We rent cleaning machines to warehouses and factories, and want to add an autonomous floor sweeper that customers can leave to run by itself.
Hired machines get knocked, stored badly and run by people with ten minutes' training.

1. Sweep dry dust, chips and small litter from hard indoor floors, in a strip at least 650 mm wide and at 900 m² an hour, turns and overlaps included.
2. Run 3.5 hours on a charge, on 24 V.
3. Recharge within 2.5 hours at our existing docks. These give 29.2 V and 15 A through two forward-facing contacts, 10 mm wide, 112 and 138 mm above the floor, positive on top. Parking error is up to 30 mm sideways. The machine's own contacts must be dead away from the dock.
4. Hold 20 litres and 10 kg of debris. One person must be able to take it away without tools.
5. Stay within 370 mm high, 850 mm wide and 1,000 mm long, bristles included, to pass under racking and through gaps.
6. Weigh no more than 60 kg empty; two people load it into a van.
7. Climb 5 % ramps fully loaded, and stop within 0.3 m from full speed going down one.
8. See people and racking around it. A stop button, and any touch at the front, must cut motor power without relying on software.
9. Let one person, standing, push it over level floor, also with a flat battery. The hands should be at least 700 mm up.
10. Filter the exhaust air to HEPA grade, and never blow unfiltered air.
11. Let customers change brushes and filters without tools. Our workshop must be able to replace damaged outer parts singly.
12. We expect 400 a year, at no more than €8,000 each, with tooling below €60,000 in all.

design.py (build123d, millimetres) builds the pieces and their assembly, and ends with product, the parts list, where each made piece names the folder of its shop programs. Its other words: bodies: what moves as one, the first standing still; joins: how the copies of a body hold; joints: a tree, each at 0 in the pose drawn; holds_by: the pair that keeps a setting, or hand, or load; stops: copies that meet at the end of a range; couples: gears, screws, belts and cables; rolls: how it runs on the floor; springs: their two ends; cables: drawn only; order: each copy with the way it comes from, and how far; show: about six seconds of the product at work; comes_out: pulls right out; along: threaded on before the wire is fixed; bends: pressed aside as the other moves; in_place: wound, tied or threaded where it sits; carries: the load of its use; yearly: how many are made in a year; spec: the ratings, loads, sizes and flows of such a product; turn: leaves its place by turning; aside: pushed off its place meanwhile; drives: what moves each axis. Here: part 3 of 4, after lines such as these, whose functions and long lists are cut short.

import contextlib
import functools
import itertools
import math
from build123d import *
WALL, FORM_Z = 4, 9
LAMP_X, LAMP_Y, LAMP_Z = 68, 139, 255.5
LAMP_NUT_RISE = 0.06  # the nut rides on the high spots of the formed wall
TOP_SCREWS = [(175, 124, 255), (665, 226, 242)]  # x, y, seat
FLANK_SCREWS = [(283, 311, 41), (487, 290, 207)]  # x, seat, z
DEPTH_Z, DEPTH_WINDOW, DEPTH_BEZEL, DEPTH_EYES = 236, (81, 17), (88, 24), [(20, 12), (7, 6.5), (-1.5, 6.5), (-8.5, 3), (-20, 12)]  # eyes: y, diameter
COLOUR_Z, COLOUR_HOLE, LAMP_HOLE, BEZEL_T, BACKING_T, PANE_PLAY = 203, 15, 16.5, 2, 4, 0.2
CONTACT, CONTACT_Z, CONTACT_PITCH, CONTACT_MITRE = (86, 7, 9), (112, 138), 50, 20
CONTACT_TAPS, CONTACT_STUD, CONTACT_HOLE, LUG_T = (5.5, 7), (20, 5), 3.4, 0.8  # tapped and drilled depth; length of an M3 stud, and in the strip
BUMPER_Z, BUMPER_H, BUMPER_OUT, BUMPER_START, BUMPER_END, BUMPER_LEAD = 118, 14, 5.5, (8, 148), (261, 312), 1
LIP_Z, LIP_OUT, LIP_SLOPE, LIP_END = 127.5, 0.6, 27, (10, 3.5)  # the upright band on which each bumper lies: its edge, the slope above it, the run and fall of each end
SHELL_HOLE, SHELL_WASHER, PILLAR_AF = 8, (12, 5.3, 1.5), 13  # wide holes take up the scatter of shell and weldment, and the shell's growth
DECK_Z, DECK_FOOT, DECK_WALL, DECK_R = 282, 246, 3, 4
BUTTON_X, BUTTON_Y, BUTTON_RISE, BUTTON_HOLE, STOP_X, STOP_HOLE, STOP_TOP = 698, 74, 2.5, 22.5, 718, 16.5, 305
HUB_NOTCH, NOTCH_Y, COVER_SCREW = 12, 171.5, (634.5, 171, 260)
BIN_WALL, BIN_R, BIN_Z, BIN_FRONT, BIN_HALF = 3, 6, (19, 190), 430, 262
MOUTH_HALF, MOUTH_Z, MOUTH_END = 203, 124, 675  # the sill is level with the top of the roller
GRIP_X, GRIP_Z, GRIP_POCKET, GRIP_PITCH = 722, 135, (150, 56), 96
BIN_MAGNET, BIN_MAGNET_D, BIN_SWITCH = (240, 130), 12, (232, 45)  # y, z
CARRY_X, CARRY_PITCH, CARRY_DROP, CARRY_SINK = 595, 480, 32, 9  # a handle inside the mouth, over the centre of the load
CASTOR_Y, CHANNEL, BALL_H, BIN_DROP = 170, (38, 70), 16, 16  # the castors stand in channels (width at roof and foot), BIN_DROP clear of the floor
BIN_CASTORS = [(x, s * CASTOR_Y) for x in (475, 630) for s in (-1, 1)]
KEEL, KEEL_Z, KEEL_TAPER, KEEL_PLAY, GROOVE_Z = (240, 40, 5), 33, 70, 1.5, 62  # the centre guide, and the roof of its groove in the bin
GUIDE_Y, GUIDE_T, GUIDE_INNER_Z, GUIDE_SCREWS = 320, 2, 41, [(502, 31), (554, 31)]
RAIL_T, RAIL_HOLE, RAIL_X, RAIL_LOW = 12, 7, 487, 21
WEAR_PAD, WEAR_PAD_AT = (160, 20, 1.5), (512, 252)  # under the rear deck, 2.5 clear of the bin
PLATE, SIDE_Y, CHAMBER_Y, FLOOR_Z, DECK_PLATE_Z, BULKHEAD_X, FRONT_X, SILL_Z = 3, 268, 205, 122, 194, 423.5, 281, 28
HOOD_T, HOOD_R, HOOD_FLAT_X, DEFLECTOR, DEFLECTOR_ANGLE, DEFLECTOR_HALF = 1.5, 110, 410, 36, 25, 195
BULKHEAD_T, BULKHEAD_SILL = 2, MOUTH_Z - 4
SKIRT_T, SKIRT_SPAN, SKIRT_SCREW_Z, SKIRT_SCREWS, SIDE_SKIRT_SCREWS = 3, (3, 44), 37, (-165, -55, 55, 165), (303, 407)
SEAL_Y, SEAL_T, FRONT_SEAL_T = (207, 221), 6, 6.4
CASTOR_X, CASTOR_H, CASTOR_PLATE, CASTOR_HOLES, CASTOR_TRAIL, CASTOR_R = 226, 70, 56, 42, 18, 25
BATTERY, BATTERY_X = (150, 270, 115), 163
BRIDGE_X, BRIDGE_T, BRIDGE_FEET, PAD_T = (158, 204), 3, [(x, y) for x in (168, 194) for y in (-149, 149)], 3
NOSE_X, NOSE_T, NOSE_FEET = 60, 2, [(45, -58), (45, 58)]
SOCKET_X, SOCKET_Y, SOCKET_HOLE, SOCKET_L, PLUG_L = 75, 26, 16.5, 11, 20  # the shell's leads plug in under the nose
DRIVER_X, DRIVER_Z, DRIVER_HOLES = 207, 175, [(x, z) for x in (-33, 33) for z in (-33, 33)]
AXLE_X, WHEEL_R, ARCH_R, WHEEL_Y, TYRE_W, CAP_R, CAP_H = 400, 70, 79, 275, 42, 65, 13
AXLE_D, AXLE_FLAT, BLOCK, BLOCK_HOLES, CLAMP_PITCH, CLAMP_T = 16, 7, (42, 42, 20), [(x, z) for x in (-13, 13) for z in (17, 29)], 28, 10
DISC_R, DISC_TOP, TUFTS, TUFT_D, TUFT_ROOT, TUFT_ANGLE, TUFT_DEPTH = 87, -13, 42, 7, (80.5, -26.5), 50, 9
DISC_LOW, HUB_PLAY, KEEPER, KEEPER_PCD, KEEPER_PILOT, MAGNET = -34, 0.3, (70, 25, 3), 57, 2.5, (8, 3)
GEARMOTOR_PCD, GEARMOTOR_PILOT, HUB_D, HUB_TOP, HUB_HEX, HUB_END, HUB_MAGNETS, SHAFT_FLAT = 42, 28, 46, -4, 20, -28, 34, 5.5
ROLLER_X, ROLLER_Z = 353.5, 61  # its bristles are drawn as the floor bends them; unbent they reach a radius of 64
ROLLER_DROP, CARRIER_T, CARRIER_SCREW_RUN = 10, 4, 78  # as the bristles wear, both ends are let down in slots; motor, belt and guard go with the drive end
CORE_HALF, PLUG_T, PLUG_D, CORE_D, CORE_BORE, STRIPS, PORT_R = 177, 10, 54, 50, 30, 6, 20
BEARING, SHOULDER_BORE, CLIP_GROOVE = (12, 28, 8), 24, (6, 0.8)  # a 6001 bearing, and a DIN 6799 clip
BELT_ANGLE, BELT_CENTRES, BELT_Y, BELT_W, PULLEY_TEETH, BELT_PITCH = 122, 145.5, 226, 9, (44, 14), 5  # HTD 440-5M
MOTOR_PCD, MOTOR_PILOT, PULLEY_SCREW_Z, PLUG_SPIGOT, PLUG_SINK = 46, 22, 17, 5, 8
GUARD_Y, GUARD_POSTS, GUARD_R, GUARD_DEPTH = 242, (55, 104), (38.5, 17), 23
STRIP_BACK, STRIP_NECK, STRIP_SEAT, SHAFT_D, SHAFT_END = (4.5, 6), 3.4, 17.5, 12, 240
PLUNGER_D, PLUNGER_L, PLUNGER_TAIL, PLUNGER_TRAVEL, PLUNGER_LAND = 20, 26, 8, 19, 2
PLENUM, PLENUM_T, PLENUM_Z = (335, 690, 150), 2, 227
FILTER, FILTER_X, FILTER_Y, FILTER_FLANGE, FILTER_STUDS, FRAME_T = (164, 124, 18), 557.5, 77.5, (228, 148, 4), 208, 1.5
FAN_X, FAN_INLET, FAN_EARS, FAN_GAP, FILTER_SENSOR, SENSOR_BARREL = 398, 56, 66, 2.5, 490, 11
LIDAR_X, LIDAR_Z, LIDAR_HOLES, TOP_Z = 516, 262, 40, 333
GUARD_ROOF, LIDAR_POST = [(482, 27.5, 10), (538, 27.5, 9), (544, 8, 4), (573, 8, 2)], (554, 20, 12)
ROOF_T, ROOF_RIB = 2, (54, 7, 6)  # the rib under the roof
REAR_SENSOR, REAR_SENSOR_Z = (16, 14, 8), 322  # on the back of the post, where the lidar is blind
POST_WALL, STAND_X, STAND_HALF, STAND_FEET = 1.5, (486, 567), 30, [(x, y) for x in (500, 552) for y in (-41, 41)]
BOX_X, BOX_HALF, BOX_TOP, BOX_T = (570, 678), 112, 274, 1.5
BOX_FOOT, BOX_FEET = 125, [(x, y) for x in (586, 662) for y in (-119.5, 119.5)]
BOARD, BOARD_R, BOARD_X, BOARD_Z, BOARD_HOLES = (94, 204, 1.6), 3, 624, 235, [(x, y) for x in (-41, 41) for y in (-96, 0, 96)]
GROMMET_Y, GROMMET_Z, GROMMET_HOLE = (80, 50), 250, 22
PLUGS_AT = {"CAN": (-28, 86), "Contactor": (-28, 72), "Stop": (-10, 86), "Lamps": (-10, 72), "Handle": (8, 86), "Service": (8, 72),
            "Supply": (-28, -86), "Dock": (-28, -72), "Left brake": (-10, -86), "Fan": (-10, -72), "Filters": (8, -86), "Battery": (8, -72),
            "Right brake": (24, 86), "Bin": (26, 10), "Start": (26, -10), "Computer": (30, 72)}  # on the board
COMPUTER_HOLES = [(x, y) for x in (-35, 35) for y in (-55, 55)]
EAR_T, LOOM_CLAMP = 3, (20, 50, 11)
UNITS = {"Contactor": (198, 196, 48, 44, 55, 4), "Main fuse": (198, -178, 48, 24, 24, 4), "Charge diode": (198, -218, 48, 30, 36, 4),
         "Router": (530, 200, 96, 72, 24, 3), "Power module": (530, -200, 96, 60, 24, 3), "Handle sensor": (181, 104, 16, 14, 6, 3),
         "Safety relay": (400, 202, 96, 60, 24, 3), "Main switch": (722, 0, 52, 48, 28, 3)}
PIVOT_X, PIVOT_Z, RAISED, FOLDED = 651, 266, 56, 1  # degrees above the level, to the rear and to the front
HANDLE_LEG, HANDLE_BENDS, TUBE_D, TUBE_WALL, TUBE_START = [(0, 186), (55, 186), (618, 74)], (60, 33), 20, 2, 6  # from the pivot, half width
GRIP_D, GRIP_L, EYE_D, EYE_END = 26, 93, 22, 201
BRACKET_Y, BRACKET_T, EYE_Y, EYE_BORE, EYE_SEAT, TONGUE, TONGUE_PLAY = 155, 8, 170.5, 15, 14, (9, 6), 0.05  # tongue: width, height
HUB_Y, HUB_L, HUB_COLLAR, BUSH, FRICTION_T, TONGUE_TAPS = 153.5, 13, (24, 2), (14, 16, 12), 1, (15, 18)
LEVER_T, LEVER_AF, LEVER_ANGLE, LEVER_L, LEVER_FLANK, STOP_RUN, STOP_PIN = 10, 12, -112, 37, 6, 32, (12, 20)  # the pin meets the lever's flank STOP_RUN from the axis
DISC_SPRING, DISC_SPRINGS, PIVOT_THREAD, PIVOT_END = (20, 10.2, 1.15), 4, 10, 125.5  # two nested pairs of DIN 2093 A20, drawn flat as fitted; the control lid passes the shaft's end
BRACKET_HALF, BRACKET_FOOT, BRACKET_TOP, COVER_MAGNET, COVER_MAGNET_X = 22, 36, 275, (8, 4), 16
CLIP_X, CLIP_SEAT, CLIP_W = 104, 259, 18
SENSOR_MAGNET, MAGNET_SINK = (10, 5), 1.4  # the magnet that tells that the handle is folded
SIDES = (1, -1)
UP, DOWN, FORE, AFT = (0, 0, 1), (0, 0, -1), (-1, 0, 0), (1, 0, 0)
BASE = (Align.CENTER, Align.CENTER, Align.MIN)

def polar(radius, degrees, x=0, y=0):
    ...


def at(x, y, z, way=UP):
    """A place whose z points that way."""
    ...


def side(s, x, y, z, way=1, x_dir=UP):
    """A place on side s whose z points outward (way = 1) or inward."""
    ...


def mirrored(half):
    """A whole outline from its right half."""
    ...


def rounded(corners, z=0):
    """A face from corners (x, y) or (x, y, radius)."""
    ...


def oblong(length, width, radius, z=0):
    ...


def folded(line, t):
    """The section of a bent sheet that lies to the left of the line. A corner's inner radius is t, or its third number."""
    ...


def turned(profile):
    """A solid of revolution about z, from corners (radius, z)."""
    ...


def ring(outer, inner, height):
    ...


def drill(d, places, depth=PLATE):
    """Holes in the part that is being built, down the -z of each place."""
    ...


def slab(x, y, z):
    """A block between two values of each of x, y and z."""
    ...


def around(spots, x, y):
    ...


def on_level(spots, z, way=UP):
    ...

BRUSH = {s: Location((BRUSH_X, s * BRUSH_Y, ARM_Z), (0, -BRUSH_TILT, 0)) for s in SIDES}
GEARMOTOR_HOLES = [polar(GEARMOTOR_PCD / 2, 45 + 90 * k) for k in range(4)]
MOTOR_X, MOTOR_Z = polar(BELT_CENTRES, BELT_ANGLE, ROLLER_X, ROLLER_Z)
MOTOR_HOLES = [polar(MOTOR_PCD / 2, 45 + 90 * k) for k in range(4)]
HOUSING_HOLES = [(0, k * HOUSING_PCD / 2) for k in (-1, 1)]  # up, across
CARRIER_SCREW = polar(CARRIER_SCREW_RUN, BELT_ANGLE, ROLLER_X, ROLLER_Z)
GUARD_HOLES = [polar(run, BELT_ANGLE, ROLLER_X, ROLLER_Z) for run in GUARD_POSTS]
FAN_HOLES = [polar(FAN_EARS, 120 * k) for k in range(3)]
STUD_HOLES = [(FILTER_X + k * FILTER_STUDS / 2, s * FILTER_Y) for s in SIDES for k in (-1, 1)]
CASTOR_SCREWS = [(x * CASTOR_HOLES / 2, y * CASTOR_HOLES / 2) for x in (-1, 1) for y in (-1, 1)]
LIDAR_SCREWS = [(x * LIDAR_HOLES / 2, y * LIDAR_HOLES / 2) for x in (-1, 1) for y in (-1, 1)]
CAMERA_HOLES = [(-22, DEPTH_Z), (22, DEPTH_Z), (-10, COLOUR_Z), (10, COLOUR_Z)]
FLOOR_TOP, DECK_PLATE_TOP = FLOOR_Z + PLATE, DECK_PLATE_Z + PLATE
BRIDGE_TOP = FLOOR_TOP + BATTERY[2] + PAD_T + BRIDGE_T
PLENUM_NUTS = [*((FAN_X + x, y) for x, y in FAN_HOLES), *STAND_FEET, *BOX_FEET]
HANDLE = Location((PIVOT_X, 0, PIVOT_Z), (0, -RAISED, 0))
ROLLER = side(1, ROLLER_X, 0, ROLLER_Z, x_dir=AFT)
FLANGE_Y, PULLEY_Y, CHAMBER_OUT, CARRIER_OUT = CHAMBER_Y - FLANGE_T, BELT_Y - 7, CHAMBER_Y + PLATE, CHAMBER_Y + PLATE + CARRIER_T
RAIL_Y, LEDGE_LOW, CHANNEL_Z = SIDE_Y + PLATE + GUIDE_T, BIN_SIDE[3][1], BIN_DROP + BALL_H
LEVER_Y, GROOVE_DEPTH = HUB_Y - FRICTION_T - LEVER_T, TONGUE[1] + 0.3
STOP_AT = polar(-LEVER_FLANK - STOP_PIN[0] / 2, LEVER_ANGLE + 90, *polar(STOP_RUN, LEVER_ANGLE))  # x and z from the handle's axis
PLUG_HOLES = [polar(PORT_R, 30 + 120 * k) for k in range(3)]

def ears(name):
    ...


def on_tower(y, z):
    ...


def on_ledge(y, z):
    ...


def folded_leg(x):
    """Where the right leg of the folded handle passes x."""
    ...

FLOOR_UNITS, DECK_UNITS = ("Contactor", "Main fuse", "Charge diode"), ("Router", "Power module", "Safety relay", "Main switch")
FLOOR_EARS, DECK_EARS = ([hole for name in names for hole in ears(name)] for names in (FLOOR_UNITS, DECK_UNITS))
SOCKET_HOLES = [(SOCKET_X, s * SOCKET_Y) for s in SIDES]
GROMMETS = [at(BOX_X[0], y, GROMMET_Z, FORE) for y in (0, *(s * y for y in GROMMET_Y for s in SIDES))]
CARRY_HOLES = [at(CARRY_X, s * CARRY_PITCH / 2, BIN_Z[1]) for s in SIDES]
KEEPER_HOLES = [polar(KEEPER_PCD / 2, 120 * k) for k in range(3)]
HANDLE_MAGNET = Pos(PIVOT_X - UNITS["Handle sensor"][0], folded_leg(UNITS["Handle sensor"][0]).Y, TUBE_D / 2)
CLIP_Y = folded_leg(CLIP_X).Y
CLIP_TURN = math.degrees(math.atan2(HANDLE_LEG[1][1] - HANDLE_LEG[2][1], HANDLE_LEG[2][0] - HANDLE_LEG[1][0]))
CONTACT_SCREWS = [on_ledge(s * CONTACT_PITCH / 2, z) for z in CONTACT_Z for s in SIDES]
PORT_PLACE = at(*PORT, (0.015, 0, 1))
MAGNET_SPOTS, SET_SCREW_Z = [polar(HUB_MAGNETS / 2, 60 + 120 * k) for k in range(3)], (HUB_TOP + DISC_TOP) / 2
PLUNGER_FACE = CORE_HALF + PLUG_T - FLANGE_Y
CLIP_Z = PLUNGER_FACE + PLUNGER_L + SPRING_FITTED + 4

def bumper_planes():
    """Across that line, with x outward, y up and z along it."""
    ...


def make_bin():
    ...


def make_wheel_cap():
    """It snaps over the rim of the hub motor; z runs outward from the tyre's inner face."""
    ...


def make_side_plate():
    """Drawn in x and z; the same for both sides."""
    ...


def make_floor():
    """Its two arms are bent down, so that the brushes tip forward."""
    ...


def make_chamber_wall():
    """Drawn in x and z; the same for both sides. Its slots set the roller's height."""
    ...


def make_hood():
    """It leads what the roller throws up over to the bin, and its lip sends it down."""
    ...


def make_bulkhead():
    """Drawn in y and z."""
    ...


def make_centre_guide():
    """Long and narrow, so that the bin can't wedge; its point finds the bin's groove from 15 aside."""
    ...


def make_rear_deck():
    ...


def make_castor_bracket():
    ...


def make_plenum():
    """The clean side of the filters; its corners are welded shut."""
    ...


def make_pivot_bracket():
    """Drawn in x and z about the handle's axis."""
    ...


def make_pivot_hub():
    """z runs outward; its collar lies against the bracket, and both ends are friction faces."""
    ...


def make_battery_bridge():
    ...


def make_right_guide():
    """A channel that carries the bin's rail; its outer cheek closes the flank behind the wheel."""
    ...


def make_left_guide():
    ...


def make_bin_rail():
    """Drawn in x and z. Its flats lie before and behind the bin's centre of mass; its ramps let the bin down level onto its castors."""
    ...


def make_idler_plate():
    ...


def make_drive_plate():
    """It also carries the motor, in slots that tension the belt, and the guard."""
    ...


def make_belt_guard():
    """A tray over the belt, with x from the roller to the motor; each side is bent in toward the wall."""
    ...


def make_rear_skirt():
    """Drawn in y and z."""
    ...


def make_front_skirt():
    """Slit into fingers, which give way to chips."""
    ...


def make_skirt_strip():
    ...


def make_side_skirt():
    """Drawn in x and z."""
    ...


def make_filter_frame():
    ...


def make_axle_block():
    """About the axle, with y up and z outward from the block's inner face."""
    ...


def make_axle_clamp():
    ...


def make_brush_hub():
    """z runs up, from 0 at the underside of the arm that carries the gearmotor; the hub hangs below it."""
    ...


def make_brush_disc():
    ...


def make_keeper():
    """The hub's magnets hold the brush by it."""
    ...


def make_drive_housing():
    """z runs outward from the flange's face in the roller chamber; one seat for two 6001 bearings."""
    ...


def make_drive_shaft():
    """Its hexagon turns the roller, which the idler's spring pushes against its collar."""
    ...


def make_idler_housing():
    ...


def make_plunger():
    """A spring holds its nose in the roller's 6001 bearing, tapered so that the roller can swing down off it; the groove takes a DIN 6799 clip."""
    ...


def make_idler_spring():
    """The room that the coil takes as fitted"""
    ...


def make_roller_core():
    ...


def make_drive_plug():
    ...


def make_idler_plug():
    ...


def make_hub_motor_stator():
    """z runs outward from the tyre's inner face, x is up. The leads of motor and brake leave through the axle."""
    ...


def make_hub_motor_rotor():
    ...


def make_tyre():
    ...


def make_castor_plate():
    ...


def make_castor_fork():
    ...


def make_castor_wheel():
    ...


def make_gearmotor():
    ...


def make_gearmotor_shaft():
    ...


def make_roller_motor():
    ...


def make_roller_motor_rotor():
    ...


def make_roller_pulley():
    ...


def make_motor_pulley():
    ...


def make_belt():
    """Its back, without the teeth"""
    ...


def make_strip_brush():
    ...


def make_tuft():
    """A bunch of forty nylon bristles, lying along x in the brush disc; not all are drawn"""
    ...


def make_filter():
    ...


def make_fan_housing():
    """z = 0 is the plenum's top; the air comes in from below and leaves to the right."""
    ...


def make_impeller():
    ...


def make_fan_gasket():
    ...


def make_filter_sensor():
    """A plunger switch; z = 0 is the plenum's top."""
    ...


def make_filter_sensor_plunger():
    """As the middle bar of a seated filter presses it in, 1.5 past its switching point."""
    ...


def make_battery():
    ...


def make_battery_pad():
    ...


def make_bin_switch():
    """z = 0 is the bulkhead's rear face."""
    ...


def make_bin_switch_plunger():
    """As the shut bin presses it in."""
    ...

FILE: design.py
def make_lamp_lens():
    return turned([(0, 1), (9.5, 1), (9.5, 2.6), (5, 3.1), (0, 3.2)])


def make_stop_switch():
    return turned([(0, -28), (8, -28), (8, 0), (10, 0), (10, 3, 1), (8, 3), (8, 8), (0, 8)])


def make_stop_mushroom():
    top = STOP_TOP - DECK_Z
    return turned([(0, 8), (10.5, 8, 1), (10.5, top - 5), (11.5, top - 4), (11.5, top, 2), (0, top)])


def make_start_button():
    return turned([(0, -28), (11, -28), (11, 0), (13, 0), (13, 0.8), (11, 2.2), (9.5, 2.2), (9.5, 1.2), (9, 1.2), (9, 2), (0, 2)])


def make_port_cap():
    with BuildPart() as p:
        extrude(oblong(28, 10, 4.5), 3)
        fillet(p.edges().group_by(Axis.Z)[-1], 1.2)
        add(turned([(0, 0), (3, 0), (3, -WALL - 0.3), (3.6, -WALL - 0.3), (2, -WALL - 4), (0, -WALL - 4)]))
    return p.part


def make_handle_clip():
    """A spring steel tool clip; the tube runs along x."""
    middle, r, t = folded_leg(CLIP_X).Z - CLIP_SEAT, TUBE_D / 2, 0.8
    leg = [(7.5, 0, 1.2), (6, middle - 8.6, 2), (r + 2.2, middle - 4.4, 8), (r + 2.2, middle + 4.4, 8), (7.6, middle + 9.6, 2), (11, middle + 15)]
    with BuildPart() as p:
        with BuildSketch(Plane.YZ):
            add(folded([*((-y, *rest) for y, *rest in leg[::-1]), *leg], t))
        extrude(amount=CLIP_W / 2, both=True)
        drill(4.5, [at(0, 0, t)])
    return p.part


def make_grip():
    return turned([(TUBE_D / 2, -GRIP_L / 2), (GRIP_D / 2, -GRIP_L / 2, 1.5), (GRIP_D / 2, GRIP_L / 2, 1.5), (TUBE_D / 2, GRIP_L / 2)])


def make_front_seal():
    """Drawn in y and z."""
    (inner, outer), top = SEAL_Y, DECK_PLATE_Z - SEAL_T
    low = BULKHEAD_SILL - (outer - inner)
    half = [(outer, low, 8), (outer, top), (inner, top), (inner, BULKHEAD_SILL, 3)]
    with BuildPart() as p:
        extrude(rounded([*half, *((-y, *rest) for y, *rest in half[::-1])]), FRONT_SEAL_T)
    return p.part


def make_top_seal():
    (inner, outer), front, rear = SEAL_Y, BULKHEAD_X + BULKHEAD_T, MOUTH_END + 4
    with BuildPart() as p:
        extrude(rounded(mirrored([(rear + outer - inner, outer, 26), (front, outer), (front, inner), (rear, inner, 12)]), DECK_PLATE_Z), -SEAL_T)
    return p.part


def make_wear_pad():
    with BuildPart() as p:
        Box(*WEAR_PAD, align=BASE)
    return p.part


def make_ball_castor():
    with BuildPart() as p:
        add(turned([(0, 14), (2.4, 14), (3, 13.4), (3, 0), (13, 0), (13, -8), (9, -11), (0, -11)]))
        with Locations((0, 0, 8 - BALL_H)):
            Sphere(8)
    return p.part


def make_pot_magnet():
    return turned([(0, -10), (1.6, -10), (2, -9.6), (2, 0), (BIN_MAGNET_D / 2, 0), (BIN_MAGNET_D / 2, BIN_FRONT - BULKHEAD_X - BULKHEAD_T), (0, BIN_FRONT - BULKHEAD_X - BULKHEAD_T)])


def bow_handle(pitch, height, d):
    with BuildPart() as p:
        with BuildLine(Plane.XZ) as path:
            FilletPolyline(*((k * pitch / 2, z) for k, z in ((-1, 0), (-1, height), (1, height), (1, 0))), radius=12)
        with BuildSketch(Plane((-pitch / 2, 0, 0))):
            Circle(d / 2)
        sweep(path=path.wire())
        drill(4, on_level([(k * pitch / 2, 0) for k in (-1, 1)], 0, DOWN), 10)
    return p.part


def make_bin_grip():
    return bow_handle(GRIP_PITCH, 27, 10)


def make_carry_handle():
    return bow_handle(CARRY_PITCH, CARRY_DROP, 14)


def grommet(t):
    r = GROMMET_HOLE / 2
    return turned([(r - 2, 2), (r + 0.8, 2, 1), (r + 2, 0), (r, 0), (r, -t), (r + 2, -t), (r + 0.8, -t - 2, 1), (r - 2, -t - 2)])


def make_loom_clamp():
    """The cables run along x."""
    length, width, height = LOOM_CLAMP
    with BuildPart() as p:
        Box(*LOOM_CLAMP, align=BASE)
        with Locations((0, 0, 1.5)):
            Box(length, width - 6, height - 3, align=BASE, mode=Mode.SUBTRACT)
    return p.part


def make_cable_lug():
    with BuildPart() as p:
        add(ring(8, 3.2, LUG_T))
        add(slab((3, 10), (-2, 2), (0, LUG_T)))
        add(at(8, 0, 2.8, AFT) * ring(5.6, 4.5, 7))
    return p.part


# ================================================================ standard parts
def hexagon(flats):
    return rounded([polar(flats / math.sqrt(3), 60 * k) for k in range(6)])


def screw(d, length, head, key):
    with BuildPart() as p:
        add(turned([(0, -length), (0.38 * d, -length), (d / 2, 0.12 * d - length), (d / 2, 0), *head, (0, head[-1][1])]))
        extrude(Pos(0, 0, head[-1][1]) * hexagon(key), -0.45 * d, mode=Mode.SUBTRACT)
    return p.part


@functools.cache
def button_screw(d, length):
    """ISO 7380"""
    r, h = (1.9 * d if d < 6 else 10.5) / 2, 0.55 * d
    return screw(d, length, [(r, 0), (r, 0.15 * h), (0.9 * r, 0.4 * h), (0.4 * r, h)], {3: 2, 4: 2.5, 5: 3, 6: 4}[d])


def cap_screw(d, length):
    """ISO 4762"""
    r = {3: 5.5, 4: 7, 5: 8.5, 6: 10}[d] / 2
    return screw(d, length, [(r, 0), (r, 0.9 * d), (0.9 * r, d)], {3: 2.5, 4: 3, 5: 4, 6: 5}[d])


def set_screw(d, length):
    """ISO 4026"""
    return screw(d, length, [(0.45 * d, 0)], d / 2)


def countersunk_screw(d, length):
    """ISO 10642"""
    return turned([(0, -length), (0.4 * d, -length), (d / 2, 0.1 * d - length), (d / 2, -0.62 * d), (1.12 * d, 0), (0, 0)])


def wood_screw():
    return turned([(0, -25), (0.4, -25), (2, -21), (2, -2), (4, 0), (0, 0)])


def tapping_screw():
    return turned([(0, -13), (0.35, -13), (1.75, -10.2), (1.75, 0), (3.3, 0), (3.3, 1.7), (2.25, 2.9), (0, 2.9)])


def nut(d, flats, height, collar=0):
    with BuildPart() as p:
        extrude(hexagon(flats), height)
        if collar:
            add(ring(0.9 * flats, d, collar))
        drill(d, [at(0, 0, 0, DOWN)], 2 * height)
    return p.part


def lock_nut(d):
    """ISO 10511"""
    return nut(d, *{4: (7, 3.2, 5), 5: (8, 4.7, 6.2), 6: (10, 5.2, 7), 10: (16, 8.4, 11.4)}[d])


def pillar(d, flats, length):
    """A hexagon pillar, tapped through."""
    with BuildPart() as p:
        extrude(hexagon(flats), length)
        add(turned([(flats / 2 - 0.4, length), (flats / 2 + 1.6, length), (flats / 2 + 1.6, length - 1.2)]), mode=Mode.SUBTRACT)
        drill(d, [at(0, 0, length)], length)
    return p.part


def disc(d, height):
    return turned([(0, 0), (d / 2, 0), (d / 2, height), (0, height)])


def make_stop_pin():
    """ISO 2338"""
    (d, length), end = STOP_PIN, 1.2
    return turned([(0, 0), (d / 2 - end, 0), (d / 2, end), (d / 2, length - end), (d / 2 - end, length), (0, length)])


def make_clinch_nut():
    return turned([(2, -0.9), (2.7, -0.9), (2.7, 0), (3.95, 0), (3.95, 2), (2, 2)])


def make_knurled_nut():
    return turned([(2.5, 0), (5, 0), (5, 6.5), (10, 6.5), (10, 11.5), (2.5, 11.5)])


def make_e_clip():
    with BuildPart() as p:
        add(ring(12, 6, 0.7))
        add(slab((0, 7), (-2.65, 2.65), (0, 1)), mode=Mode.SUBTRACT)
    return p.part


# ================================================================ where every copy stands; the right one comes first
def plates(y, t):
    """Both places of a plate that is drawn in x and z and lies from y to y + t."""
    return [Plane.XZ.offset(-y - t).location, Plane.XZ.offset(y).location]


def across(x):
    return Plane.YZ.offset(x).location


def each_side(y, spots, way=1, x_dir=UP):
    return [side(s, x, y, z, way, x_dir) for s in SIDES for x, z in spots]


def on(places, inner):
    return [place * spot for place in places for spot in inner]


def pair(x, y, z, way=UP):
    return [at(x, s * y, z, way) for s in SIDES]


def slope(degrees):
    x, z = polar(1, degrees)
    return x, 0, z


HERE, OUT_Y, FLIP = [Location()], SIDE_Y + PLATE, Rot(180, 0, 0)
WHEELS, BRUSHES = each_side(WHEEL_Y, [(AXLE_X, WHEEL_R)]), list(BRUSH.values())
IDLER, DRIVE = each_side(FLANGE_Y, [(ROLLER_X, ROLLER_Z)])
PLUGS = each_side(CORE_HALF, [(ROLLER_X, ROLLER_Z)], x_dir=AFT)
BEARINGS = [DRIVE, DRIVE * Pos(0, 0, BEARING[2]), PLUGS[0] * Pos(0, 0, PLUG_T - BEARING[2])]
BELT = side(-1, ROLLER_X, BELT_Y, ROLLER_Z, x_dir=slope(BELT_ANGLE))
PULLEYS = [side(-1, ROLLER_X, PULLEY_Y, ROLLER_Z, x_dir=DOWN), side(-1, MOTOR_X, PULLEY_Y, MOTOR_Z)]
EYES, HUBS = (each_side(y, [(PIVOT_X, PIVOT_Z)], x_dir=slope(RAISED)) for y in (EYE_Y, HUB_Y))
PACKS, MOTOR = each_side(LEVER_Y, [(PIVOT_X, PIVOT_Z)], -1), side(-1, MOTOR_X, CHAMBER_OUT, MOTOR_Z, x_dir=slope(BELT_ANGLE))
CASTOR, FAN, STOP = Pos(CASTOR_X, 0, CASTOR_H), Pos(FAN_X, 0, PLENUM_Z), Pos(STOP_X, 0, DECK_Z)
START, LAMPS = Pos(BUTTON_X, -BUTTON_Y, DECK_Z + BUTTON_RISE), pair(LAMP_X, LAMP_Y, LAMP_Z, FORE)
CLIPS = [Location((CLIP_X, s * CLIP_Y, CLIP_SEAT), (0, 0, s * CLIP_TURN)) for s in SIDES]
FILTERS, FILTER_SENSORS = [Pos(FILTER_X, s * FILTER_Y, DECK_PLATE_Z) for s in SIDES], pair(FILTER_SENSOR, FILTER_Y, PLENUM_Z)
DRIVERS = each_side(SIDE_Y, [(DRIVER_X, DRIVER_Z)], -1)
FRAME_Z, SKIRT_X = DECK_PLATE_Z - FILTER_FLANGE[2] - FRAME_T, (FRONT_X + BULKHEAD_T, BULKHEAD_X - SKIRT_T)
CLAMPS = [Pos(AXLE_X, s * (SIDE_Y - BLOCK[2] / 2), WHEEL_R - AXLE_FLAT - CLAMP_T) for s in SIDES]
UNIT_Z = {**dict.fromkeys(FLOOR_UNITS, FLOOR_TOP), **dict.fromkeys(DECK_UNITS, DECK_PLATE_TOP), "Handle sensor": BRIDGE_TOP}
PILLARS = {"Front pillar": (5, PILLAR_AF, FLANK_SCREWS[0][1] - WALL - OUT_Y), "Rear pillar": (5, PILLAR_AF, FLANK_SCREWS[1][1] - WALL - OUT_Y),
           "Top pillar": (5, PILLAR_AF, TOP_SCREWS[1][2] - WALL - DECK_PLATE_TOP), "Guard pillar": (4, 7, GUARD_Y - CARRIER_OUT)}  # thread, flats, length
SHELL_SEATS = [*(side(s, *seat) for seat in FLANK_SCREWS for s in SIDES), *(place for seat in TOP_SCREWS for place in pair(*seat))]
SHELL_PAD, CASTOR_WASHER, CARRIER_WASHER = (16, 7.2, TOP_SCREWS[0][2] - WALL - BRIDGE_TOP), (24, 6.4, 1.5), (10, 5.3, 1)
SOCKETS, BIN_SENSOR = [*on_level(SOCKET_HOLES, FLOOR_Z, DOWN), at(BOX_X[1], 0, GROMMET_Z, AFT)], at(BULKHEAD_X + BULKHEAD_T, *BIN_SWITCH, AFT)
STRIP_NUTS, M3_NUT, RAIL_WASHER = on(CONTACT_SCREWS, [Pos(0, 0, -WALL - BACKING_T) * FLIP]), 2.4, (15, 5.3, 2)
LUGS = [STRIP_NUTS[k] * Pos(0, 0, M3_NUT) * Rot(0, 0, turn) for k, turn in ((1, 0), (2, 180))]
SIDE_SKIRT_HOLES = [(x, SKIRT_SCREW_Z) for x in SIDE_SKIRT_SCREWS]


def facing_forward(z):
    return Plane((NOSE_X, 0, z), x_dir=(0, 1, 0), z_dir=FORE).location


PLACES = {
    # chassis
    "Floor": HERE, "Hood": HERE, "Rear deck": HERE, "Castor bracket": HERE, "Plenum": HERE, "Bulkhead": [across(BULKHEAD_X)],
    "Side plate": plates(SIDE_Y, PLATE), "Chamber wall": plates(CHAMBER_Y, PLATE),
    "Pivot bracket": on([Pos(PIVOT_X, 0, PIVOT_Z)], plates(BRACKET_Y, BRACKET_T)),
    "Pivot hub": HUBS, "Centre guide": [Pos(BULKHEAD_X + BULKHEAD_T, 0, KEEL_Z)],
    "Clinch nut": on_level(PLENUM_NUTS, PLENUM_Z - PLENUM_T, DOWN), "Filter stud": on_level(STUD_HOLES, DECK_PLATE_TOP, DOWN),
    "Bridge stud": on_level(BRIDGE_FEET, FLOOR_Z), "Floor stud": on_level([*NOSE_FEET, *FLOOR_EARS], FLOOR_Z), "Deck stud": pair(*TOP_SCREWS[1][:2], DECK_PLATE_Z),
    "Flank stud": each_side(SIDE_Y, [seat[::2] for seat in FLANK_SCREWS]), "Guide stud": each_side(SIDE_Y, GUIDE_SCREWS), "Guard stud": [side(-1, x, CHAMBER_OUT, z) for x, z in GUARD_HOLES],
    # wheels
    "Hub motor stator": WHEELS, "Hub motor rotor": WHEELS, "Tyre": WHEELS, "Wheel cap": WHEELS, "Axle clamp": CLAMPS,
    "Axle block": [side(s, AXLE_X, SIDE_Y - BLOCK[2], WHEEL_R, x_dir=(-s, 0, 0)) for s in SIDES],
    "Block screw": each_side(OUT_Y, around(BLOCK_HOLES, AXLE_X, WHEEL_R)), "Clamp screw": on(CLAMPS, on_level([(k * CLAMP_PITCH / 2, 0) for k in (-1, 1)], 0, DOWN)),
    "Castor plate": [CASTOR], "Castor fork": [CASTOR], "Castor wheel": [at(CASTOR_X + CASTOR_TRAIL, 0, CASTOR_R, (0, 1, 0))],
    "Castor screw": on([CASTOR], on_level(CASTOR_SCREWS, -2.5, DOWN)), "Castor nut": on([CASTOR], on_level(CASTOR_SCREWS, PLATE)),
    # side brushes
    "Gearmotor": BRUSHES, "Gearmotor shaft": BRUSHES, "Brush hub": BRUSHES, "Brush disc": BRUSHES, "Keeper": on(BRUSHES, [Pos(0, 0, DISC_TOP - KEEPER[2])]),
    "Keeper screw": on(BRUSHES, on_level(KEEPER_HOLES, DISC_TOP)),
    "Gearmotor screw": on(BRUSHES, on_level(GEARMOTOR_HOLES, 0, DOWN)), "Hub set screw": on(BRUSHES, [at(SHAFT_FLAT + 16, 0, SET_SCREW_Z, AFT)]),
    "Hub magnet": on(BRUSHES, on_level(MAGNET_SPOTS, DISC_TOP)), "Tuft": on(BRUSHES, [Rot(0, 0, 360 * k / TUFTS) for k in range(TUFTS)]),
    # roller
    "Roller core": [ROLLER], "Strip brush": on([ROLLER], [Rot(0, 0, 360 * k / STRIPS) for k in range(STRIPS)]), "Idler plug": PLUGS[:1], "Drive plug": PLUGS[1:],
    "Plug screw": on(PLUGS, on_level(PLUG_HOLES, PLUG_T)), "Bearing inner ring": BEARINGS, "Bearing outer ring": BEARINGS,
    "Drive housing": [DRIVE], "Drive shaft": [DRIVE * Rot(0, 0, 90)], "Idler housing": [IDLER], "Plunger": [IDLER],
    "Idler spring": [IDLER * Pos(0, 0, PLUNGER_FACE + PLUNGER_L)], "Plunger clip": [IDLER * Pos(0, 0, CLIP_Z + 0.05)],
    "Idler plate": plates(CHAMBER_OUT, CARRIER_T)[:1], "Drive plate": plates(CHAMBER_OUT, CARRIER_T)[1:], "Housing screw": on([IDLER, DRIVE], on_level(HOUSING_HOLES, 0, DOWN)),
    "Carrier washer": each_side(CHAMBER_Y, [CARRIER_SCREW], -1), "Carrier screw": each_side(CHAMBER_Y - CARRIER_WASHER[2], [CARRIER_SCREW], -1),
    "Roller motor": [MOTOR], "Roller motor rotor": [MOTOR], "Motor screw": on([MOTOR], on_level(MOTOR_HOLES, CARRIER_T)),
    "Roller pulley": PULLEYS[:1], "Motor pulley": PULLEYS[1:], "Belt": [BELT], "Belt guard": [BELT * Pos(0, 0, GUARD_Y - BELT_Y)],
    "Roller pulley screw": [PULLEYS[0] * at(SHAFT_D / 2 + 8, 0, PULLEY_SCREW_Z, AFT)], "Motor pulley screw": [PULLEYS[1] * at(8, 0, PULLEY_SCREW_Z, AFT)],
    "Guard pillar": [side(-1, x, CARRIER_OUT, z) for x, z in GUARD_HOLES], "Guard screw": [side(-1, x, GUARD_Y + HOOD_T, z) for x, z in GUARD_HOLES],
    "Front skirt": [across(SKIRT_X[0])], "Rear skirt": [across(SKIRT_X[1])], "Skirt strip": [across(SKIRT_X[0] + SKIRT_T), across(SKIRT_X[1] - PLATE)],
    "Skirt screw": [at(x, y, SKIRT_SCREW_Z, way) for x, way in ((SKIRT_X[0] - HOOD_T, FORE), (BULKHEAD_X + BULKHEAD_T, AFT)) for y in SKIRT_SCREWS],
    "Side skirt": plates(CHAMBER_Y - SKIRT_T, SKIRT_T), "Side skirt washer": each_side(CHAMBER_Y - SKIRT_T, SIDE_SKIRT_HOLES, -1),
    "Side skirt screw": each_side(CHAMBER_Y - SKIRT_T - 0.5, SIDE_SKIRT_HOLES, -1),
    # bin
    "Bin": HERE, "Right guide": HERE, "Left guide": HERE, "Bin rail": plates(RAIL_Y, RAIL_T), "Top seal": HERE, "Front seal": [across(BULKHEAD_X + BULKHEAD_T)],
    "Rail washer": each_side(RAIL_Y + RAIL_T, GUIDE_SCREWS), "Guide nut": each_side(RAIL_Y + RAIL_T + RAIL_WASHER[2], GUIDE_SCREWS),
    "Wear pad": pair(*WEAR_PAD_AT, DECK_PLATE_Z - WEAR_PAD[2]),
    "Bin switch": [BIN_SENSOR], "Bin switch plunger": [BIN_SENSOR], "Bin switch nut": [BIN_SENSOR * Pos(0, 0, -BULKHEAD_T) * FLIP],
    "Ball castor": on_level(BIN_CASTORS, CHANNEL_Z), "Ball castor washer": on_level(BIN_CASTORS, CHANNEL_Z + BIN_WALL),
    "Ball castor nut": on_level(BIN_CASTORS, CHANNEL_Z + BIN_WALL + CASTOR_WASHER[2]),
    "Carry handle": [Plane((CARRY_X, 0, BIN_Z[1] - BIN_WALL), x_dir=(0, 1, 0), z_dir=DOWN).location], "Carry screw": CARRY_HOLES,
    "Bin magnet": pair(BIN_FRONT, *BIN_MAGNET, FORE), "Bin magnet nut": pair(BIN_FRONT + BIN_WALL, *BIN_MAGNET, AFT),
    "Bin grip": [Plane((GRIP_X, 0, GRIP_Z), x_dir=(0, 1, 0), z_dir=AFT).location], "Bin grip screw": pair(GRIP_X - BIN_WALL, GRIP_PITCH / 2, GRIP_Z, FORE),
    # air path
    "Filter": FILTERS, "Filter frame": on(FILTERS, [Pos(0, 0, FRAME_Z - DECK_PLATE_Z)]), "Filter nut": on_level(STUD_HOLES, FRAME_Z, DOWN),
    "Filter sensor": FILTER_SENSORS, "Filter sensor plunger": FILTER_SENSORS, "Filter sensor nut": pair(FILTER_SENSOR, FILTER_Y, PLENUM_Z - PLENUM_T, DOWN),
    "Fan housing": [FAN], "Impeller": [FAN], "Fan gasket": [FAN], "Fan screw": on([FAN], on_level(FAN_HOLES, 6)),
    # electrics
    "Battery": [Pos(BATTERY_X, 0, FLOOR_TOP)], "Battery bridge": HERE, "Battery pad": [Pos(sum(BRIDGE_X) / 2, 0, BRIDGE_TOP - BRIDGE_T - PAD_T - 1)],
    "Bridge nut": on_level(BRIDGE_FEET, FLOOR_TOP + BRIDGE_T), "Bridge standoff": pair(*TOP_SCREWS[0][:2], BRIDGE_TOP - BRIDGE_T), "Shell pad": pair(*TOP_SCREWS[0][:2], BRIDGE_TOP),
    "Wheel driver": DRIVERS[:1], "Brush driver": DRIVERS[1:], "Driver screw": each_side(OUT_Y, around(DRIVER_HOLES, DRIVER_X, DRIVER_Z)),
    **{name: [Pos(*UNITS[name][:2], z)] for name, z in UNIT_Z.items()},
    "Unit nut": on_level(FLOOR_EARS, FLOOR_TOP + EAR_T), "Unit screw": on_level(DECK_EARS, DECK_PLATE_TOP + EAR_T), "Sensor screw": on_level(ears("Handle sensor"), BRIDGE_TOP + EAR_T),
    "Control tray": HERE, "Control lid": HERE, "Control board": [Pos(BOARD_X, 0, BOARD_Z)], "Computer": [Pos(BOARD_X, 0, BOX_TOP - BOX_T)],
    "Board standoff": on_level(around(BOARD_HOLES, BOARD_X, 0), PLENUM_Z), "Board screw": on_level(around(BOARD_HOLES, BOARD_X, 0), BOARD_Z + BOARD[2]),
    "Computer screw": on_level(around(COMPUTER_HOLES, BOARD_X, 0), BOX_TOP), "Box screw": on_level(BOX_FEET, PLENUM_Z + 2 * BOX_T),
    "Grommet": GROMMETS, "Socket": SOCKETS, "Lead plug": SOCKETS, "Socket nut": [place * Pos(0, 0, -t) * FLIP for place, t in zip(SOCKETS, (PLATE, PLATE, BOX_T))],
    "Loom clamp": [*pair(375, 119, PLENUM_Z), *(Plane((BULKHEAD_X, s * 238, 140), x_dir=UP, z_dir=FORE).location for s in SIDES)],
    "Lidar rib": [Pos(LIDAR_POST[0] - LIDAR_POST[1] / 2, 0, TOP_Z - ROOF_T) * plates(-ROOF_RIB[2] / 2, ROOF_RIB[2])[0]],
    "Lidar stand": HERE, "Lidar roof": HERE, "Lidar post": [Pos(LIDAR_POST[0], 0, LIDAR_Z)], "Lidar": [Pos(LIDAR_X, 0, LIDAR_Z)],
    "Rear sensor": [across(LIDAR_POST[0] + LIDAR_POST[1] / 2) * Pos(0, REAR_SENSOR_Z, 0)],
    "Lidar screw": on_level(around(LIDAR_SCREWS, LIDAR_X, 0), LIDAR_Z - PLATE, DOWN), "Stand screw": on_level(STAND_FEET, PLENUM_Z + PLATE),
    "Nose bracket": HERE, "Depth camera": [facing_forward(DEPTH_Z)], "Depth optics": [facing_forward(DEPTH_Z)], "Colour camera": [facing_forward(COLOUR_Z)],
    "Camera screw": [at(NOSE_X + NOSE_T, y, z, AFT) for y, z in CAMERA_HOLES], "Nose nut": on_level(NOSE_FEET, FLOOR_TOP + NOSE_T),
    # shell
    "Shell": HERE, "Right bumper": HERE, "Left bumper": HERE, "Port cap": [PORT_PLACE * Rot(0, 0, CLIP_TURN)], "Service socket": [PORT_PLACE * Pos(0, 0, -WALL - 0.3)],
    "Depth bezel": [on_tower(0, DEPTH_Z)], "Depth window": [on_tower(0, DEPTH_Z) * Pos(0, 0, -WALL)], "Camera window": [on_tower(0, COLOUR_Z) * Pos(0, 0, -WALL)],
    "Charging strip": [on_ledge(0, z) for z in CONTACT_Z], "Strip backing": [on_ledge(0, sum(CONTACT_Z) / 2) * Pos(0, 0, -WALL - BACKING_T)],

    "Strip stud": on(CONTACT_SCREWS, [Pos(0, 0, CONTACT_STUD[1])]), "Strip nut": STRIP_NUTS, "Cable lug": LUGS, "Lug nut": on(LUGS, [Pos(0, 0, LUG_T)]),
    "Lamp": LAMPS, "Lamp lens": LAMPS, "Lamp nut": on(LAMPS, [Pos(0, 0, -WALL - LAMP_NUT_RISE) * FLIP]),
    "Handle clip": CLIPS, "Clip screw": on(CLIPS, [Pos(0, 0, 0.8)]), "Clip nut": on(CLIPS, [Pos(0, 0, -WALL) * FLIP]),
    "Front pillar": each_side(OUT_Y, [FLANK_SCREWS[0][::2]]), "Rear pillar": each_side(OUT_Y, [FLANK_SCREWS[1][::2]]), "Top pillar": pair(*TOP_SCREWS[1][:2], DECK_PLATE_TOP),
    "Shell washer": SHELL_SEATS, "Shell screw": on(SHELL_SEATS, [Pos(0, 0, SHELL_WASHER[2])]),
    "Deck cover": HERE, "Cover magnet": [place for k in (-1, 1) for place in pair(PIVOT_X + k * COVER_MAGNET_X, BRACKET_Y + BRACKET_T / 2, BRACKET_TOP)],
    "Cover screw": on([side(s, *COVER_SCREW) for s in SIDES], [Pos(0, 0, -1)]),
    "Stop switch": [STOP], "Stop mushroom": [STOP], "Stop nut": [STOP * Pos(0, 0, -DECK_WALL) * FLIP],
    "Start button": [START], "Start nut": [START * Pos(0, 0, -DECK_WALL) * FLIP],
    # handle
    "Handle tube": [HANDLE], "Handle eye": EYES, "Grip": [HANDLE * at(HANDLE_LEG[2][0], 0, 0, (0, 1, 0))], "Eye screw": on(EYES, [Pos(0, 0, EYE_SEAT)]),
    "Handle magnet": [HANDLE * HANDLE_MAGNET * Pos(0, 0, -MAGNET_SINK - SENSOR_MAGNET[1])],
    "Pivot bush": on(HUBS, [Pos(0, 0, (HUB_L - BUSH[2]) / 2)]), "Friction washer": on(HUBS, [Pos(0, 0, HUB_L), FLIP]), "Pivot shaft": EYES,
    "Stop lever": on([HANDLE], plates(LEVER_Y, LEVER_T)), "Stop pin": each_side(BRACKET_Y + BRACKET_T, around([STOP_AT], PIVOT_X, PIVOT_Z), -1),
    "Disc spring": on(PACKS, [Pos(0, 0, k * DISC_SPRING[2]) for k in range(DISC_SPRINGS)]), "Pivot nut": on(PACKS, [Pos(0, 0, DISC_SPRINGS * DISC_SPRING[2])]),
}


# ================================================================ aids for the product's lists
def copies(*names, only=None):
    """The copies of these pieces; only = 0 or 1 takes those on the right or on the left."""
    counts = [(name, len(PLACES[name])) for name in names]
    return [f"{name}-{k + 1}" for name, n in counts for k in range(n) if only is None or 2 * k // n == only]


def joined(small, large, how):
    """Each copy of one piece to the nearest copy of another."""
    nearest = lambda p: min(range(len(PLACES[large])), key=lambda k: (PLACES[large][k].position - p.position).length)
    return [[f"{small}-{k + 1}", f"{large}-{nearest(p) + 1}", how] for k, p in enumerate(PLACES[small])]


def heading(place, way=UP):
    return [round(v, 4) for v in (place * Pos(*way)).position - place.position]


def put(*names, way=UP, travel=45, only=None):
    """Steps that bring copies in along their own axes; those that come the same way share a step."""
    steps = {}
    for copy in copies(*names, only=only):
        name, number = copy.rsplit("-", 1)
        steps.setdefault(tuple(heading(PLACES[name][int(number) - 1], way)), []).append(copy)
    return [{"put": group, "from": list(way), "travel": travel} for way, group in steps.items()]


def bring(group, *path):
    """A step that brings copies in along these moves, given from their place outward."""
    return [{"put": group, "path": [list(move) for move in path]}]


def built(name, *steps):
    return [{"group": name, "steps": [step for some in steps for step in some]}]


def studded(plate, *studs, only=None):
    """A plate with its clinch studs, which are pressed in before it is welded."""
    return built(plate, first(plate), put(*studs, way=DOWN, only=only))


def first(*group):
    return [{"put": list(group)}]


def made(material, finish, *names, **words):
    return {name: {"folder": name.lower().replace(" ", "_"), "material": material, "finish": finish, **words} for name in names}


def standard(size, *names):
    return {name: {"bought": size} for name in names}


def unit(what, material, finish, grams, *threads, **words):
    return {"bought": what, "material": material, "finish": finish, "grams": grams, **({"threads": [t for some in threads for t in some]} if threads else {}), **words}


def thread(d, pitch, spots, start, end, male=False):
    return [{"male": male, "d": d, "pitch": pitch, "from": [x, y, start], "to": [x, y, end]} for x, y in spots]


def cross_thread(d, pitch, start, end):
    return [{"male": False, "d": d, "pitch": pitch, "from": [start, 0, PULLEY_SCREW_Z], "to": [end, 0, PULLEY_SCREW_Z]}]


def hinge(name, place, body, on_body="frame", **words):
    return {"name": name, "type": "hinge", "on": on_body, "moves": body, "at": list(place.position), "axis": heading(place), **words}


def cable(d, *spots, finish="black rubber"):
    points = [Vector(*p) for p in spots]
    ways = [b - a for a, b in zip(points[:1] + points, points[1:] + points[-1:])]
    return {"d": d, "finish": finish, "through": [["frame", list(p), list(way.normalized())] for p, way in zip(points, ways)]}


ORANGE, BLACK, SLATE, AXIS = "#f88a24", "black paint", "#40474d", [(0, 0)]
STEEL, RIGHT, LEFT = "mild steel S235", (0, 1, 0), (0, -1, 0)
HUB_MOTOR = "brushless hub motor 140 mm, 24 V 150 W, 1024-line encoder, spring-applied brake 6 N m 24 V 6 W with release screw, IP54"
GEARMOTOR = "brushless geared motor 52 mm, 24 V 40 W, 25:1, Hall sensors"
ROLLER_MOTOR = "brushless motor 57 mm, 24 V 120 W, 2500 rpm, Hall sensors"
BLOWER = "brushless blower motor 24 V 200 W, centrifugal, with driver"
SWIVEL, SEALED_BEARING = "swivel castor 50 mm, 60 kg", "ball bearing 6001-2RS C3, 12 x 28 x 8"
LAMP, STOP_BUTTON = "LED panel lamp M16, 24 V 1 W", "emergency stop switch 16 mm, 2 NC, 24 V 3 A"
DEPTH_CAMERA = "stereo depth camera, USB 5 V 3 W"
BIN_BUTTON = "plunger switch M12, 24 V 1 A, closed when pressed, 2 travel and 3 overtravel"
FILTER_BUTTON = "plunger switch M12, 24 V 0.1 A, gold contacts, closed when pressed, 2 travel and 4 overtravel"
SWING = 180 - RAISED - FOLDED
LIFT, DROP = (0, 0, 260), (0, 0, -160)


def gland(s, k, d=4.8):
    """The k-th way out of the control box on side s, seven to a grommet, and the straight run behind and before it."""
    y, z = polar(d if k % 7 else 0, 60 * (k % 7), s * GROMMET_Y[k // 7], GROMMET_Z)
    return [(BOX_X[0] + 6, y, z), (BOX_X[0] - 10, y, z)]


def from_board(plug, *spots):
    x, y = PLUGS_AT[plug]
    return [(BOARD_X + x, y, BOARD_Z + BOARD[2]), (BOARD_X + x - math.copysign(4, BOARD_X + x - spots[0][0]), y, BOARD_Z + 11), *spots]


def loom(s, k, lane, to=300):
    """A lane of the signal loom on side s: out of the control box by its k-th way, and forward over the plenum."""
    y = s * (100 + 5.5 * lane)
    return [*gland(s, k), (505, y, PLENUM_Z + 12 + 8 * (k // 7)), *([(x, y, PLENUM_Z + 5) for x in (450, 350, to)] if to else [])]


def plug_on_driver(s, k):
    """The last three points of a lead that comes over the edge of the driver on side s into its k-th plug."""
    x = DRIVER_X - 25 + 12 * k
    return [(x, s * 215, 238), (x, s * 243, 239), (x, s * 255, DRIVER_Z + 47)]


def to_deck(s, y):
    """Up the bulkhead and forward past the rear deck's front edge."""
    return [(x, s * y, z) for x, z in ((BULKHEAD_X - 6, 122), (BULKHEAD_X - 5.5, 140), (BULKHEAD_X - 6, 158), (400, 180), (360, 184), (328, 186), (312, 212))]


def from_axle(s):
    """A hub motor's lead."""
    return [(AXLE_X, s * 246, WHEEL_R - 1.5), (AXLE_X + 10, s * 230, WHEEL_R + 10), *to_deck(s, 226)]


def from_brake(s):
    return [(AXLE_X, s * 246, WHEEL_R + 3), (AXLE_X + 7, s * 237, WHEEL_R + 16), *to_deck(s, 233), (296, s * 215, 226), (280, s * 170, 228), (282, s * 142, 231)]


def round_plenum(s):
    """A battery lead from beside the main switch forward along side s."""
    return [(x, s * y, DECK_PLATE_TOP + z) for x, y, z in ((710, 26, 16), (708, 60, 12), (704, 120, 6), (698, 162, 6), (676, 171, 6), (625, 171, 6), (590, 159, 6), (550, 157, 6),
                                                           (450, 157, 6), (350, 158, 6))]


def to_nose(s, k):
    """Beside the battery to the socket on side s, in the k-th layer."""
    return [(x, s * y, z + 5 * k) for x, y, z in ((225, 150, 148), (170, 149, 142), (110, 149, 138), (80, 138, 138), (75, 100, 138), (75, 50, 141), (75, 33, 141))] + [(SOCKET_X, s * SOCKET_Y, FLOOR_Z + SOCKET_L)]


def into_plug(s, k):
    """A lead of the shell passes under the floor's edge, in the k-th layer, to the plug on side s."""
    return [(34, s * 90, 124 - 3 * k), (44, s * 68, 112 - 3 * k), (58, s * 42, 110 - 2 * k), (SOCKET_X - 6, s * (SOCKET_Y + 4.5), FLOOR_Z - PLUG_L + 4)]


def slack(s):
    """A loop of 200, which lets the cover be lifted and unplugged."""
    return [(BOX_X[1] + PLUG_L, s * 2, GROMMET_Z), (704, s * 12, 246), (701, s * 50, 236), (700, s * 105, 236), (709, s * 118, 241), (715, s * 100, 242)]


def from_lug(k):
    return [tuple((LUGS[k] * Pos(x, 0, z)).position) for x, z in ((15, 2.8), (20, 5))]


def from_bumper(s):
    lead = bumper_planes()[BUMPER_LEAD]
    return [(x, s * y, z) for x, y, z in (lead.from_local_coords(p) for p in ((LIP_OUT, 0, 0), (-10, 0, -2), (-18, 4, -30)))]


if __name__ == "__main__":
    assembly = Compound(children=[
        PLACES["Floor"][0] * make_floor(),  # Floor-1
        PLACES["Hood"][0] * make_hood(),  # Hood-1
        PLACES["Rear deck"][0] * make_rear_deck(),  # Rear deck-1
        PLACES["Castor bracket"][0] * make_castor_bracket(),  # Castor bracket-1
        PLACES["Plenum"][0] * make_plenum(),  # Plenum-1
        PLACES["Bulkhead"][0] * make_bulkhead(),  # Bulkhead-1
        *[place * make_side_plate() for place in PLACES["Side plate"]],  # Side plate
        *[place * make_chamber_wall() for place in PLACES["Chamber wall"]],  # Chamber wall
        *[place * make_pivot_bracket() for place in PLACES["Pivot bracket"]],  # Pivot bracket
        *[place * make_pivot_hub() for place in PLACES["Pivot hub"]],  # Pivot hub
        PLACES["Centre guide"][0] * make_centre_guide(),  # Centre guide-1
        *[place * make_clinch_nut() for place in PLACES["Clinch nut"]],  # Clinch nut
        *[place * disc(5, 20) for place in PLACES["Filter stud"]],  # Filter stud
        *[place * disc(5, 15) for place in PLACES["Bridge stud"]],  # Bridge stud
        *[place * disc(4, 12) for place in PLACES["Floor stud"]],  # Floor stud
        *[place * disc(5, 10) for place in PLACES["Deck stud"]],  # Deck stud
        *[place * disc(5, 10) for place in PLACES["Flank stud"]],  # Flank stud
        *[place * disc(5, 30) for place in PLACES["Guide stud"]],  # Guide stud
        *[place * disc(4, 10) for place in PLACES["Guard stud"]],  # Guard stud
        *[place * make_hub_motor_stator() for place in PLACES["Hub motor stator"]],  # Hub motor stator
        *[place * make_hub_motor_rotor() for place in PLACES["Hub motor rotor"]],  # Hub motor rotor
        *[place * make_tyre() for place in PLACES["Tyre"]],  # Tyre
        *[place * make_wheel_cap() for place in PLACES["Wheel cap"]],  # Wheel cap
        *[place * make_axle_clamp() for place in PLACES["Axle clamp"]],  # Axle clamp
        *[place * make_axle_block() for place in PLACES["Axle block"]],  # Axle block
        *[place * button_screw(5, 16) for place in PLACES["Block screw"]],  # Block screw
        *[place * cap_screw(6, 20) for place in PLACES["Clamp screw"]],  # Clamp screw
        PLACES["Castor plate"][0] * make_castor_plate(),  # Castor plate-1
        PLACES["Castor fork"][0] * make_castor_fork(),  # Castor fork-1
        PLACES["Castor wheel"][0] * make_castor_wheel(),  # Castor wheel-1
        *[place * button_screw(5, 12) for place in PLACES["Castor screw"]],  # Castor screw
        *[place * lock_nut(5) for place in PLACES["Castor nut"]],  # Castor nut
        *[place * make_gearmotor() for place in PLACES["Gearmotor"]],  # Gearmotor
        *[place * make_gearmotor_shaft() for place in PLACES["Gearmotor shaft"]],  # Gearmotor shaft
        *[place * make_brush_hub() for place in PLACES["Brush hub"]],  # Brush hub
        *[place * make_brush_disc() for place in PLACES["Brush disc"]],  # Brush disc
        *[place * make_keeper() for place in PLACES["Keeper"]],  # Keeper
        *[place * tapping_screw() for place in PLACES["Keeper screw"]],  # Keeper screw
        *[place * button_screw(5, 10) for place in PLACES["Gearmotor screw"]],  # Gearmotor screw
        *[place * set_screw(5, 16) for place in PLACES["Hub set screw"]],  # Hub set screw
        *[place * disc(*MAGNET) for place in PLACES["Hub magnet"]],  # Hub magnet
        *[place * make_tuft() for place in PLACES["Tuft"]],  # Tuft
        PLACES["Roller core"][0] * make_roller_core(),  # Roller core-1
        *[place * make_strip_brush() for place in PLACES["Strip brush"]],  # Strip brush
        PLACES["Idler plug"][0] * make_idler_plug(),  # Idler plug-1
        PLACES["Drive plug"][0] * make_drive_plug(),  # Drive plug-1
        *[place * wood_screw() for place in PLACES["Plug screw"]],  # Plug screw
        *[place * ring(17.1, 12, 8) for place in PLACES["Bearing inner ring"]],  # Bearing inner ring
        *[place * ring(28, 17.7, 8) for place in PLACES["Bearing outer ring"]],  # Bearing outer ring
        PLACES["Drive housing"][0] * make_drive_housing(),  # Drive housing-1
        PLACES["Drive shaft"][0] * make_drive_shaft(),  # Drive shaft-1
        PLACES["Idler housing"][0] * make_idler_housing(),  # Idler housing-1
        PLACES["Plunger"][0] * make_plunger(),  # Plunger-1
        PLACES["Idler spring"][0] * make_idler_spring(),  # Idler spring-1
        PLACES["Plunger clip"][0] * make_e_clip(),  # Plunger clip-1
        PLACES["Idler plate"][0] * make_idler_plate(),  # Idler plate-1
        PLACES["Drive plate"][0] * make_drive_plate(),  # Drive plate-1
        *[place * button_screw(5, 12) for place in PLACES["Housing screw"]],  # Housing screw
        *[place * ring(*CARRIER_WASHER) for place in PLACES["Carrier washer"]],  # Carrier washer
        *[place * button_screw(5, 8) for place in PLACES["Carrier screw"]],  # Carrier screw
        PLACES["Roller motor"][0] * make_roller_motor(),  # Roller motor-1
        PLACES["Roller motor rotor"][0] * make_roller_motor_rotor(),  # Roller motor rotor-1
        *[place * button_screw(4, 10) for place in PLACES["Motor screw"]],  # Motor screw
        PLACES["Roller pulley"][0] * make_roller_pulley(),  # Roller pulley-1
        PLACES["Motor pulley"][0] * make_motor_pulley(),  # Motor pulley-1
        PLACES["Belt"][0] * make_belt(),  # Belt-1
        PLACES["Belt guard"][0] * make_belt_guard(),  # Belt guard-1
        PLACES["Roller pulley screw"][0] * set_screw(5, 8),  # Roller pulley screw-1
        PLACES["Motor pulley screw"][0] * set_screw(4, 4),  # Motor pulley screw-1
        *[place * pillar(*PILLARS["Guard pillar"]) for place in PLACES["Guard pillar"]],  # Guard pillar
        *[place * button_screw(4, 8) for place in PLACES["Guard screw"]],  # Guard screw
        PLACES["Front skirt"][0] * make_front_skirt(),  # Front skirt-1
        PLACES["Rear skirt"][0] * make_rear_skirt(),  # Rear skirt-1
        *[place * make_skirt_strip() for place in PLACES["Skirt strip"]],  # Skirt strip
        *[place * button_screw(3, 8) for place in PLACES["Skirt screw"]],  # Skirt screw
        *[place * make_side_skirt() for place in PLACES["Side skirt"]],  # Side skirt
        *[place * ring(7, 3.2, 0.5) for place in PLACES["Side skirt washer"]],  # Side skirt washer
        *[place * button_screw(3, 8) for place in PLACES["Side skirt screw"]],  # Side skirt screw
        PLACES["Bin"][0] * make_bin(),  # Bin-1
        PLACES["Right guide"][0] * make_right_guide(),  # Right guide-1
        PLACES["Left guide"][0] * make_left_guide(),  # Left guide-1
        *[place * make_bin_rail() for place in PLACES["Bin rail"]],  # Bin rail
        PLACES["Top seal"][0] * make_top_seal(),  # Top seal-1
        PLACES["Front seal"][0] * make_front_seal(),  # Front seal-1
        *[place * ring(*RAIL_WASHER) for place in PLACES["Rail washer"]],  # Rail washer
        *[place * lock_nut(5) for place in PLACES["Guide nut"]],  # Guide nut
        *[place * make_wear_pad() for place in PLACES["Wear pad"]],  # Wear pad
        PLACES["Bin switch"][0] * make_bin_switch(),  # Bin switch-1
        PLACES["Bin switch plunger"][0] * make_bin_switch_plunger(),  # Bin switch plunger-1
        PLACES["Bin switch nut"][0] * nut(12, 18, 6),  # Bin switch nut-1
        PLACES["Carry handle"][0] * make_carry_handle(),  # Carry handle-1
        *[place * countersunk_screw(4, 12) for place in PLACES["Carry screw"]],  # Carry screw
        *[place * make_ball_castor() for place in PLACES["Ball castor"]],  # Ball castor
        *[place * ring(*CASTOR_WASHER) for place in PLACES["Ball castor washer"]],  # Ball castor washer
        *[place * lock_nut(6) for place in PLACES["Ball castor nut"]],  # Ball castor nut
        *[place * make_pot_magnet() for place in PLACES["Bin magnet"]],  # Bin magnet
        *[place * lock_nut(4) for place in PLACES["Bin magnet nut"]],  # Bin magnet nut
        PLACES["Bin grip"][0] * make_bin_grip(),  # Bin grip-1
        *[place * button_screw(4, 10) for place in PLACES["Bin grip screw"]],  # Bin grip screw
        *[place * make_filter() for place in PLACES["Filter"]],  # Filter
        *[place * make_filter_frame() for place in PLACES["Filter frame"]],  # Filter frame
        *[place * make_knurled_nut() for place in PLACES["Filter nut"]],  # Filter nut
        *[place * make_filter_sensor() for place in PLACES["Filter sensor"]],  # Filter sensor
        *[place * make_filter_sensor_plunger() for place in PLACES["Filter sensor plunger"]],  # Filter sensor plunger
        *[place * nut(12, 18, 6) for place in PLACES["Filter sensor nut"]],  # Filter sensor nut
        PLACES["Fan housing"][0] * make_fan_housing(),  # Fan housing-1
        PLACES["Impeller"][0] * make_impeller(),  # Impeller-1
        PLACES["Fan gasket"][0] * make_fan_gasket(),  # Fan gasket-1
        *[place * button_screw(4, 10) for place in PLACES["Fan screw"]],  # Fan screw
        PLACES["Battery"][0] * make_battery(),  # Battery-1
        PLACES["Battery bridge"][0] * make_battery_bridge(),  # Battery bridge-1
        PLACES["Battery pad"][0] * make_battery_pad(),  # Battery pad-1
        *[place * lock_nut(5) for place in PLACES["Bridge nut"]],  # Bridge nut
        *[place * ring(7.1, 5, 8) for place in PLACES["Bridge standoff"]],  # Bridge standoff
        *[place * ring(*SHELL_PAD) for place in PLACES["Shell pad"]],  # Shell pad
